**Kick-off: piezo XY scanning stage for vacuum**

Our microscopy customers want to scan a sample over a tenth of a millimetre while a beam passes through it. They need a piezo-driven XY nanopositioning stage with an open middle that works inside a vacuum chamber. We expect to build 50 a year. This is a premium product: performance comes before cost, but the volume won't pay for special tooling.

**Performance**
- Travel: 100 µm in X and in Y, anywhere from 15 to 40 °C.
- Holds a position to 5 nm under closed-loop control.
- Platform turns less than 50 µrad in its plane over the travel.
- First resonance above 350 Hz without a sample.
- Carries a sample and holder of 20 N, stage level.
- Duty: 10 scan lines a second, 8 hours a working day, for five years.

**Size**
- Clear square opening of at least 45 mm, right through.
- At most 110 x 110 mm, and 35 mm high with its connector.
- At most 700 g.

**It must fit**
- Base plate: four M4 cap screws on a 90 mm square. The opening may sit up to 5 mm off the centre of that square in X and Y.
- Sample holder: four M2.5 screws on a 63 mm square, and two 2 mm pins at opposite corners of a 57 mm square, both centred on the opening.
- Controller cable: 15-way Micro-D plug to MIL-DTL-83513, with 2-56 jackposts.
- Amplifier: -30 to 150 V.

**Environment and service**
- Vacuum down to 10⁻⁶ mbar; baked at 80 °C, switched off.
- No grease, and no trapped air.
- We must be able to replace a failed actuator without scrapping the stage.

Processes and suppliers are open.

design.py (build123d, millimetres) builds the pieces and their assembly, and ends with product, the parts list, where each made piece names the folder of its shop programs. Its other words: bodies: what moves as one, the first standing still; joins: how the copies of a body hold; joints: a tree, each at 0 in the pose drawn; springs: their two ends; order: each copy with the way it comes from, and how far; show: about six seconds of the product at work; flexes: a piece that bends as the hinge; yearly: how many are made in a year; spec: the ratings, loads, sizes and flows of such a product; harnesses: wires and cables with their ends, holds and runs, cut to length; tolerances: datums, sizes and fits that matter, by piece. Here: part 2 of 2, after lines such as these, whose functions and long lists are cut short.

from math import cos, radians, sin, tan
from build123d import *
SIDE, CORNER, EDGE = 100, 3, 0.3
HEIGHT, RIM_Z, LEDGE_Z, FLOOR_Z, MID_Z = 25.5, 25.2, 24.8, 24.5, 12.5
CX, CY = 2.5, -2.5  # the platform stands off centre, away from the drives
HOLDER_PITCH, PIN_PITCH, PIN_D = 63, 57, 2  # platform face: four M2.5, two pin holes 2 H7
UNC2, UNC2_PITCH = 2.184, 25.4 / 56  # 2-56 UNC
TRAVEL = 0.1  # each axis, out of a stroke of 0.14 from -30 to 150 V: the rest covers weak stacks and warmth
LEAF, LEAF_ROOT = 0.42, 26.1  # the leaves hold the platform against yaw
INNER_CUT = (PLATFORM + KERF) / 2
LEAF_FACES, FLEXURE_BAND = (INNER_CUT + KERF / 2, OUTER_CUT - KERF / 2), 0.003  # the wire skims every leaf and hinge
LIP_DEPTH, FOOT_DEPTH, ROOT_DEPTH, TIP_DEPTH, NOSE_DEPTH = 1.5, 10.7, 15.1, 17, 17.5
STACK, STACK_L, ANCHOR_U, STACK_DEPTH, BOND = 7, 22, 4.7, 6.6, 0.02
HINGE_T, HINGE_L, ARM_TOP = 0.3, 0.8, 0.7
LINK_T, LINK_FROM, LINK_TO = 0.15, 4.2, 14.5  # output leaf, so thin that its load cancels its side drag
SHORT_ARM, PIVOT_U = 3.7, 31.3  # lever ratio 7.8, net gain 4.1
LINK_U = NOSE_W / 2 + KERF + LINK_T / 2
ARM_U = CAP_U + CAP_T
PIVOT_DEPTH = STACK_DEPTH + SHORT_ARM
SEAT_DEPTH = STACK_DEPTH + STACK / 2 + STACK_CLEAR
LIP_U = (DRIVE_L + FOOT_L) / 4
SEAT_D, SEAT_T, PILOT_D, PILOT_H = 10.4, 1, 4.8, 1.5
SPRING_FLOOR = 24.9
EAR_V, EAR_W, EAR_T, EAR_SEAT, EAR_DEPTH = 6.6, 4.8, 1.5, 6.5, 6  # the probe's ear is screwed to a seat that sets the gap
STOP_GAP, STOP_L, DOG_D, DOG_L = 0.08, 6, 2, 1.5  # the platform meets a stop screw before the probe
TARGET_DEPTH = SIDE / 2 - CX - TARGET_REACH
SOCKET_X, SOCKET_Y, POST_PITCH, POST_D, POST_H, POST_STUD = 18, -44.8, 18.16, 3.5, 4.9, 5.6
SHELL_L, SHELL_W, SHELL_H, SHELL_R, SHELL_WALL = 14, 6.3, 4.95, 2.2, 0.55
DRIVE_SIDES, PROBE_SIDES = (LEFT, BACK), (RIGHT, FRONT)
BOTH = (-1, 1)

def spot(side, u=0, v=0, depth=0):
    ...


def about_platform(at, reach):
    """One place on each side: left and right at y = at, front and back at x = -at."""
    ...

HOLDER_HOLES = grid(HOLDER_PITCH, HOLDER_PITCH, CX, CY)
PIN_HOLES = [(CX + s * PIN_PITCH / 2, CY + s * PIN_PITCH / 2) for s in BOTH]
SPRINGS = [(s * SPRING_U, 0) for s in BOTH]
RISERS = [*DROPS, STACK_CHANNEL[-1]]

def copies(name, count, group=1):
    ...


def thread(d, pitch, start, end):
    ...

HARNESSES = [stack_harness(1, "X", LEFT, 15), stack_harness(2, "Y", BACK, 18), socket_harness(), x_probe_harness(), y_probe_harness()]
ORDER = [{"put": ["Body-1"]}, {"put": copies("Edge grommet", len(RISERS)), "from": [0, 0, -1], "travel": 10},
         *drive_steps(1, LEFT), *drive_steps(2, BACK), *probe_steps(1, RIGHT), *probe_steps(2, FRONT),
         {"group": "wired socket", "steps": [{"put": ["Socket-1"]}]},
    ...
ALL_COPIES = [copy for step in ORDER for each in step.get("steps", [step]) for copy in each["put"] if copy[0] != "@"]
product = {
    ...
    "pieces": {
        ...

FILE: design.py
        "Spring seat": {"folder": "spring_seat", "material": "stainless steel 304", "finish": "stainless steel"},
        "Preload spring": {"folder": "preload_spring", "material": "stainless steel 304", "finish": "stainless steel"},
        "Sensor target": {"folder": "sensor_target", "material": "aluminium 6061-T6", "finish": "aluminium"},
        "Damper": {"folder": "damper", "material": "rubber FKM", "finish": "dark grey rubber"},
        "Edge grommet": {"folder": "edge_grommet", "material": "rubber FKM", "finish": "dark grey rubber"},
        "Piezo stack": {"bought": "multilayer piezo stack 7 x 7 x 22, ceramic coated, ends lapped, 3.7 uF, 34 um from -30 to 150 V, graded to 5 %",
                        "material": "ceramic PZT", "finish": "#8a6f55 ceramic", "grams": 8.5},
        "Probe": {"bought": "capacitive sensor cell 8 x 9 with guard ring, fixing ear and radial triaxial cable, 0.3 mm range, for vacuum",
                  "material": "stainless steel 304", "finish": "stainless steel", "grams": 3},
        "Socket": {"bought": "Micro-D socket MIL-DTL-83513, 15 ways, solder cups",
                   "material": "aluminium 6061-T6", "finish": "nickel", "inside": "black plastic", "grams": 3},
        # Jackposts and tab, channel, set, stop, probe and earth screws are locked with a dab of vacuum epoxy
        "Jackpost": {"bought": "Micro-D jackpost 2-56 UNC",
                     "material": "stainless steel 304", "finish": "stainless steel", "threads": thread(UNC2, UNC2_PITCH, 0, POST_STUD)},
        "Foot screw": {"bought": "ISO4762 M2.5x12", "material": "stainless steel 316", "finish": "stainless steel"},  # A4-80, at 1.2 kN
        "Block screw": {"bought": "ISO4762 M2.5x20", "material": "stainless steel 316", "finish": "stainless steel"},  # A4-80, at 1.2 kN
        "Cover screw": {"bought": "countersunk cross-recess screw ISO 7046 M2.5x6 A2",
                        "material": "stainless steel 304", "finish": "stainless steel", "threads": thread(2.5, 0.45, 1.5, 6)},
        **{name: {"bought": "countersunk slotted screw ISO 2009 M1.6x2.5 A2", "material": "stainless steel 304",
                  "finish": "stainless steel", "threads": thread(1.6, 0.35, 1, 2.5)} for name in ("Tab screw", "Channel screw")},
        "Stop screw": {"bought": "dog-point set screw ISO 4028 M3x6 A2", "material": "stainless steel 304",
                       "finish": "stainless steel", "threads": thread(3, 0.5, 0, STOP_L - DOG_L)},
        "Probe screw": {"bought": "ISO4762 M2.5x5", "finish": "stainless steel"},
        "Set screw": {"bought": "ISO4026 M3x8", "finish": "stainless steel"},
        "Earth screw": {"bought": "ISO4762 M2.5x5", "finish": "stainless steel"},
        "Earth tag": {"bought": "solder tag M2.5, straight, tinned copper", "material": "copper", "finish": "tinned", "grams": 0.08},
    },
    "joins": [*[[copy, f"Drive-{n}", "glue"] for n in (1, 2)
                for name in ("Piezo stack", "Spring seat") for copy in copies(name, 2, n)],
              *[[f"Piezo stack-{n}", f"Thrust cap-{n}", "glue"] for n in range(1, 5)],
              *[[copy, "Body-1", "glue"]
                for copy in copies("Sensor target", 2) + copies("Damper", 8) + copies("Edge grommet", len(RISERS))]],
    "harnesses": HARNESSES,
    "bodies": {"frame": [], "platform x": ["Sensor target-1"], "platform xy": ["Sensor target-2"]},
    # Both axes act from the frame, through stacks that grow and levers that flex in each drive. The controller
    # ends each range; under overload the platform meets a stop screw one way and closes a wire cut the other
    "joints": [{"name": "x", "type": "slide", "on": "frame", "moves": "platform x",
                "at": [CX, CY, MID_Z], "axis": [-1, 0, 0], "range": [0, TRAVEL], "flexes": "Body-1"},
               {"name": "y", "type": "slide", "on": "platform x", "moves": "platform xy",
                "at": [CX, CY, MID_Z], "axis": [0, 1, 0], "range": [0, TRAVEL], "flexes": "Body-1"}],
    "springs": [{"copy": copy, "from": ["frame", spot(side, *p, SEAT_DEPTH + SEAT_T)], "to": ["frame", spot(side, *p, SPRING_FLOOR)]}
                for n, side in enumerate(DRIVE_SIDES, 1) for copy, p in zip(copies("Preload spring", 2, n), SPRINGS)],
    "show": [{"move": {"x": x * TRAVEL, "y": y * TRAVEL}, "seconds": 1}  # a raster scan
             for x, y in ((1, 0), (1, 0.5), (0, 0.5), (0, 1), (1, 1), (0, 0))],
    "spec": {"size": [SIDE, SIDE, LEDGE_Z + SHELL_H], "grams": 590, "volts": 150,
             "vacuum": ALL_COPIES, "mbar": 1e-6, "bake_c": 80, "range_c": [15, 40],
             "mates": [["Body-1", "holes 90"], ["Body-1", "M2.5"], ["Socket-1", "Micro-D 15"]],
             "loads": [{"on": "Body-1", "newtons": 20, "way": [0, 0, -1], "at": [*HOLDER_HOLES[0], HEIGHT]}]},
    "tolerances": {
        "Body": {"general": "ISO 2768-fH", "datums": [[0, 47, 0], [-SIDE / 2, 0, 1.5], [0, -SIDE / 2, 1.5]],
                 "features": [{"at": [CX, CY + HOLDER_PITCH / 2, HEIGHT], "place": 0.01},
                              *[{"at": [*p, HEIGHT - 2], "size": "H7", "position": 0.05} for p in PIN_HOLES],
                              *[{"at": [*p, MID_Z], "place": FLEXURE_BAND} for s in BOTH for reach in LEAF_FACES
                                for p in about_platform(s * (LEAF_ROOT + INNER_CUT) / 2, reach)],
                              *[{"at": spot(side, depth=EAR_DEPTH + 1), "size": "H7"} for side in PROBE_SIDES],
                              *[{"at": spot(side, 2, v, depth), "place": 0.02} for side in PROBE_SIDES
                                for v, depth in ((EAR_V, EAR_DEPTH), (0, TARGET_DEPTH))],
                              *[{"at": spot(side, u, 0, depth), "place": 0.02} for side in DRIVE_SIDES
                                for u, depth in ((LIP_U, LIP_DEPTH), (-LIP_U, LIP_DEPTH), (0, NOSE_DEPTH))]]},
        "Drive": {"general": "ISO 2768-fH", "datums": [[LIP_U, 0, -LIP_DEPTH]],
                  "features": [{"at": [0, 0, -NOSE_DEPTH], "place": 0.02},
                               *[{"at": [s * u, 0, -STACK_DEPTH], "place": 0.02} for s in BOTH for u in (ANCHOR_U, ARM_U)],
                               *[{"at": [s * u, 0, -depth], "place": FLEXURE_BAND} for s in BOTH for t in BOTH for u, depth in
                                 ((LINK_U + t * LINK_T / 2, STACK_DEPTH), (PIVOT_U, PIVOT_DEPTH + t * HINGE_T / 2))]]}},
    "order": ORDER,
}
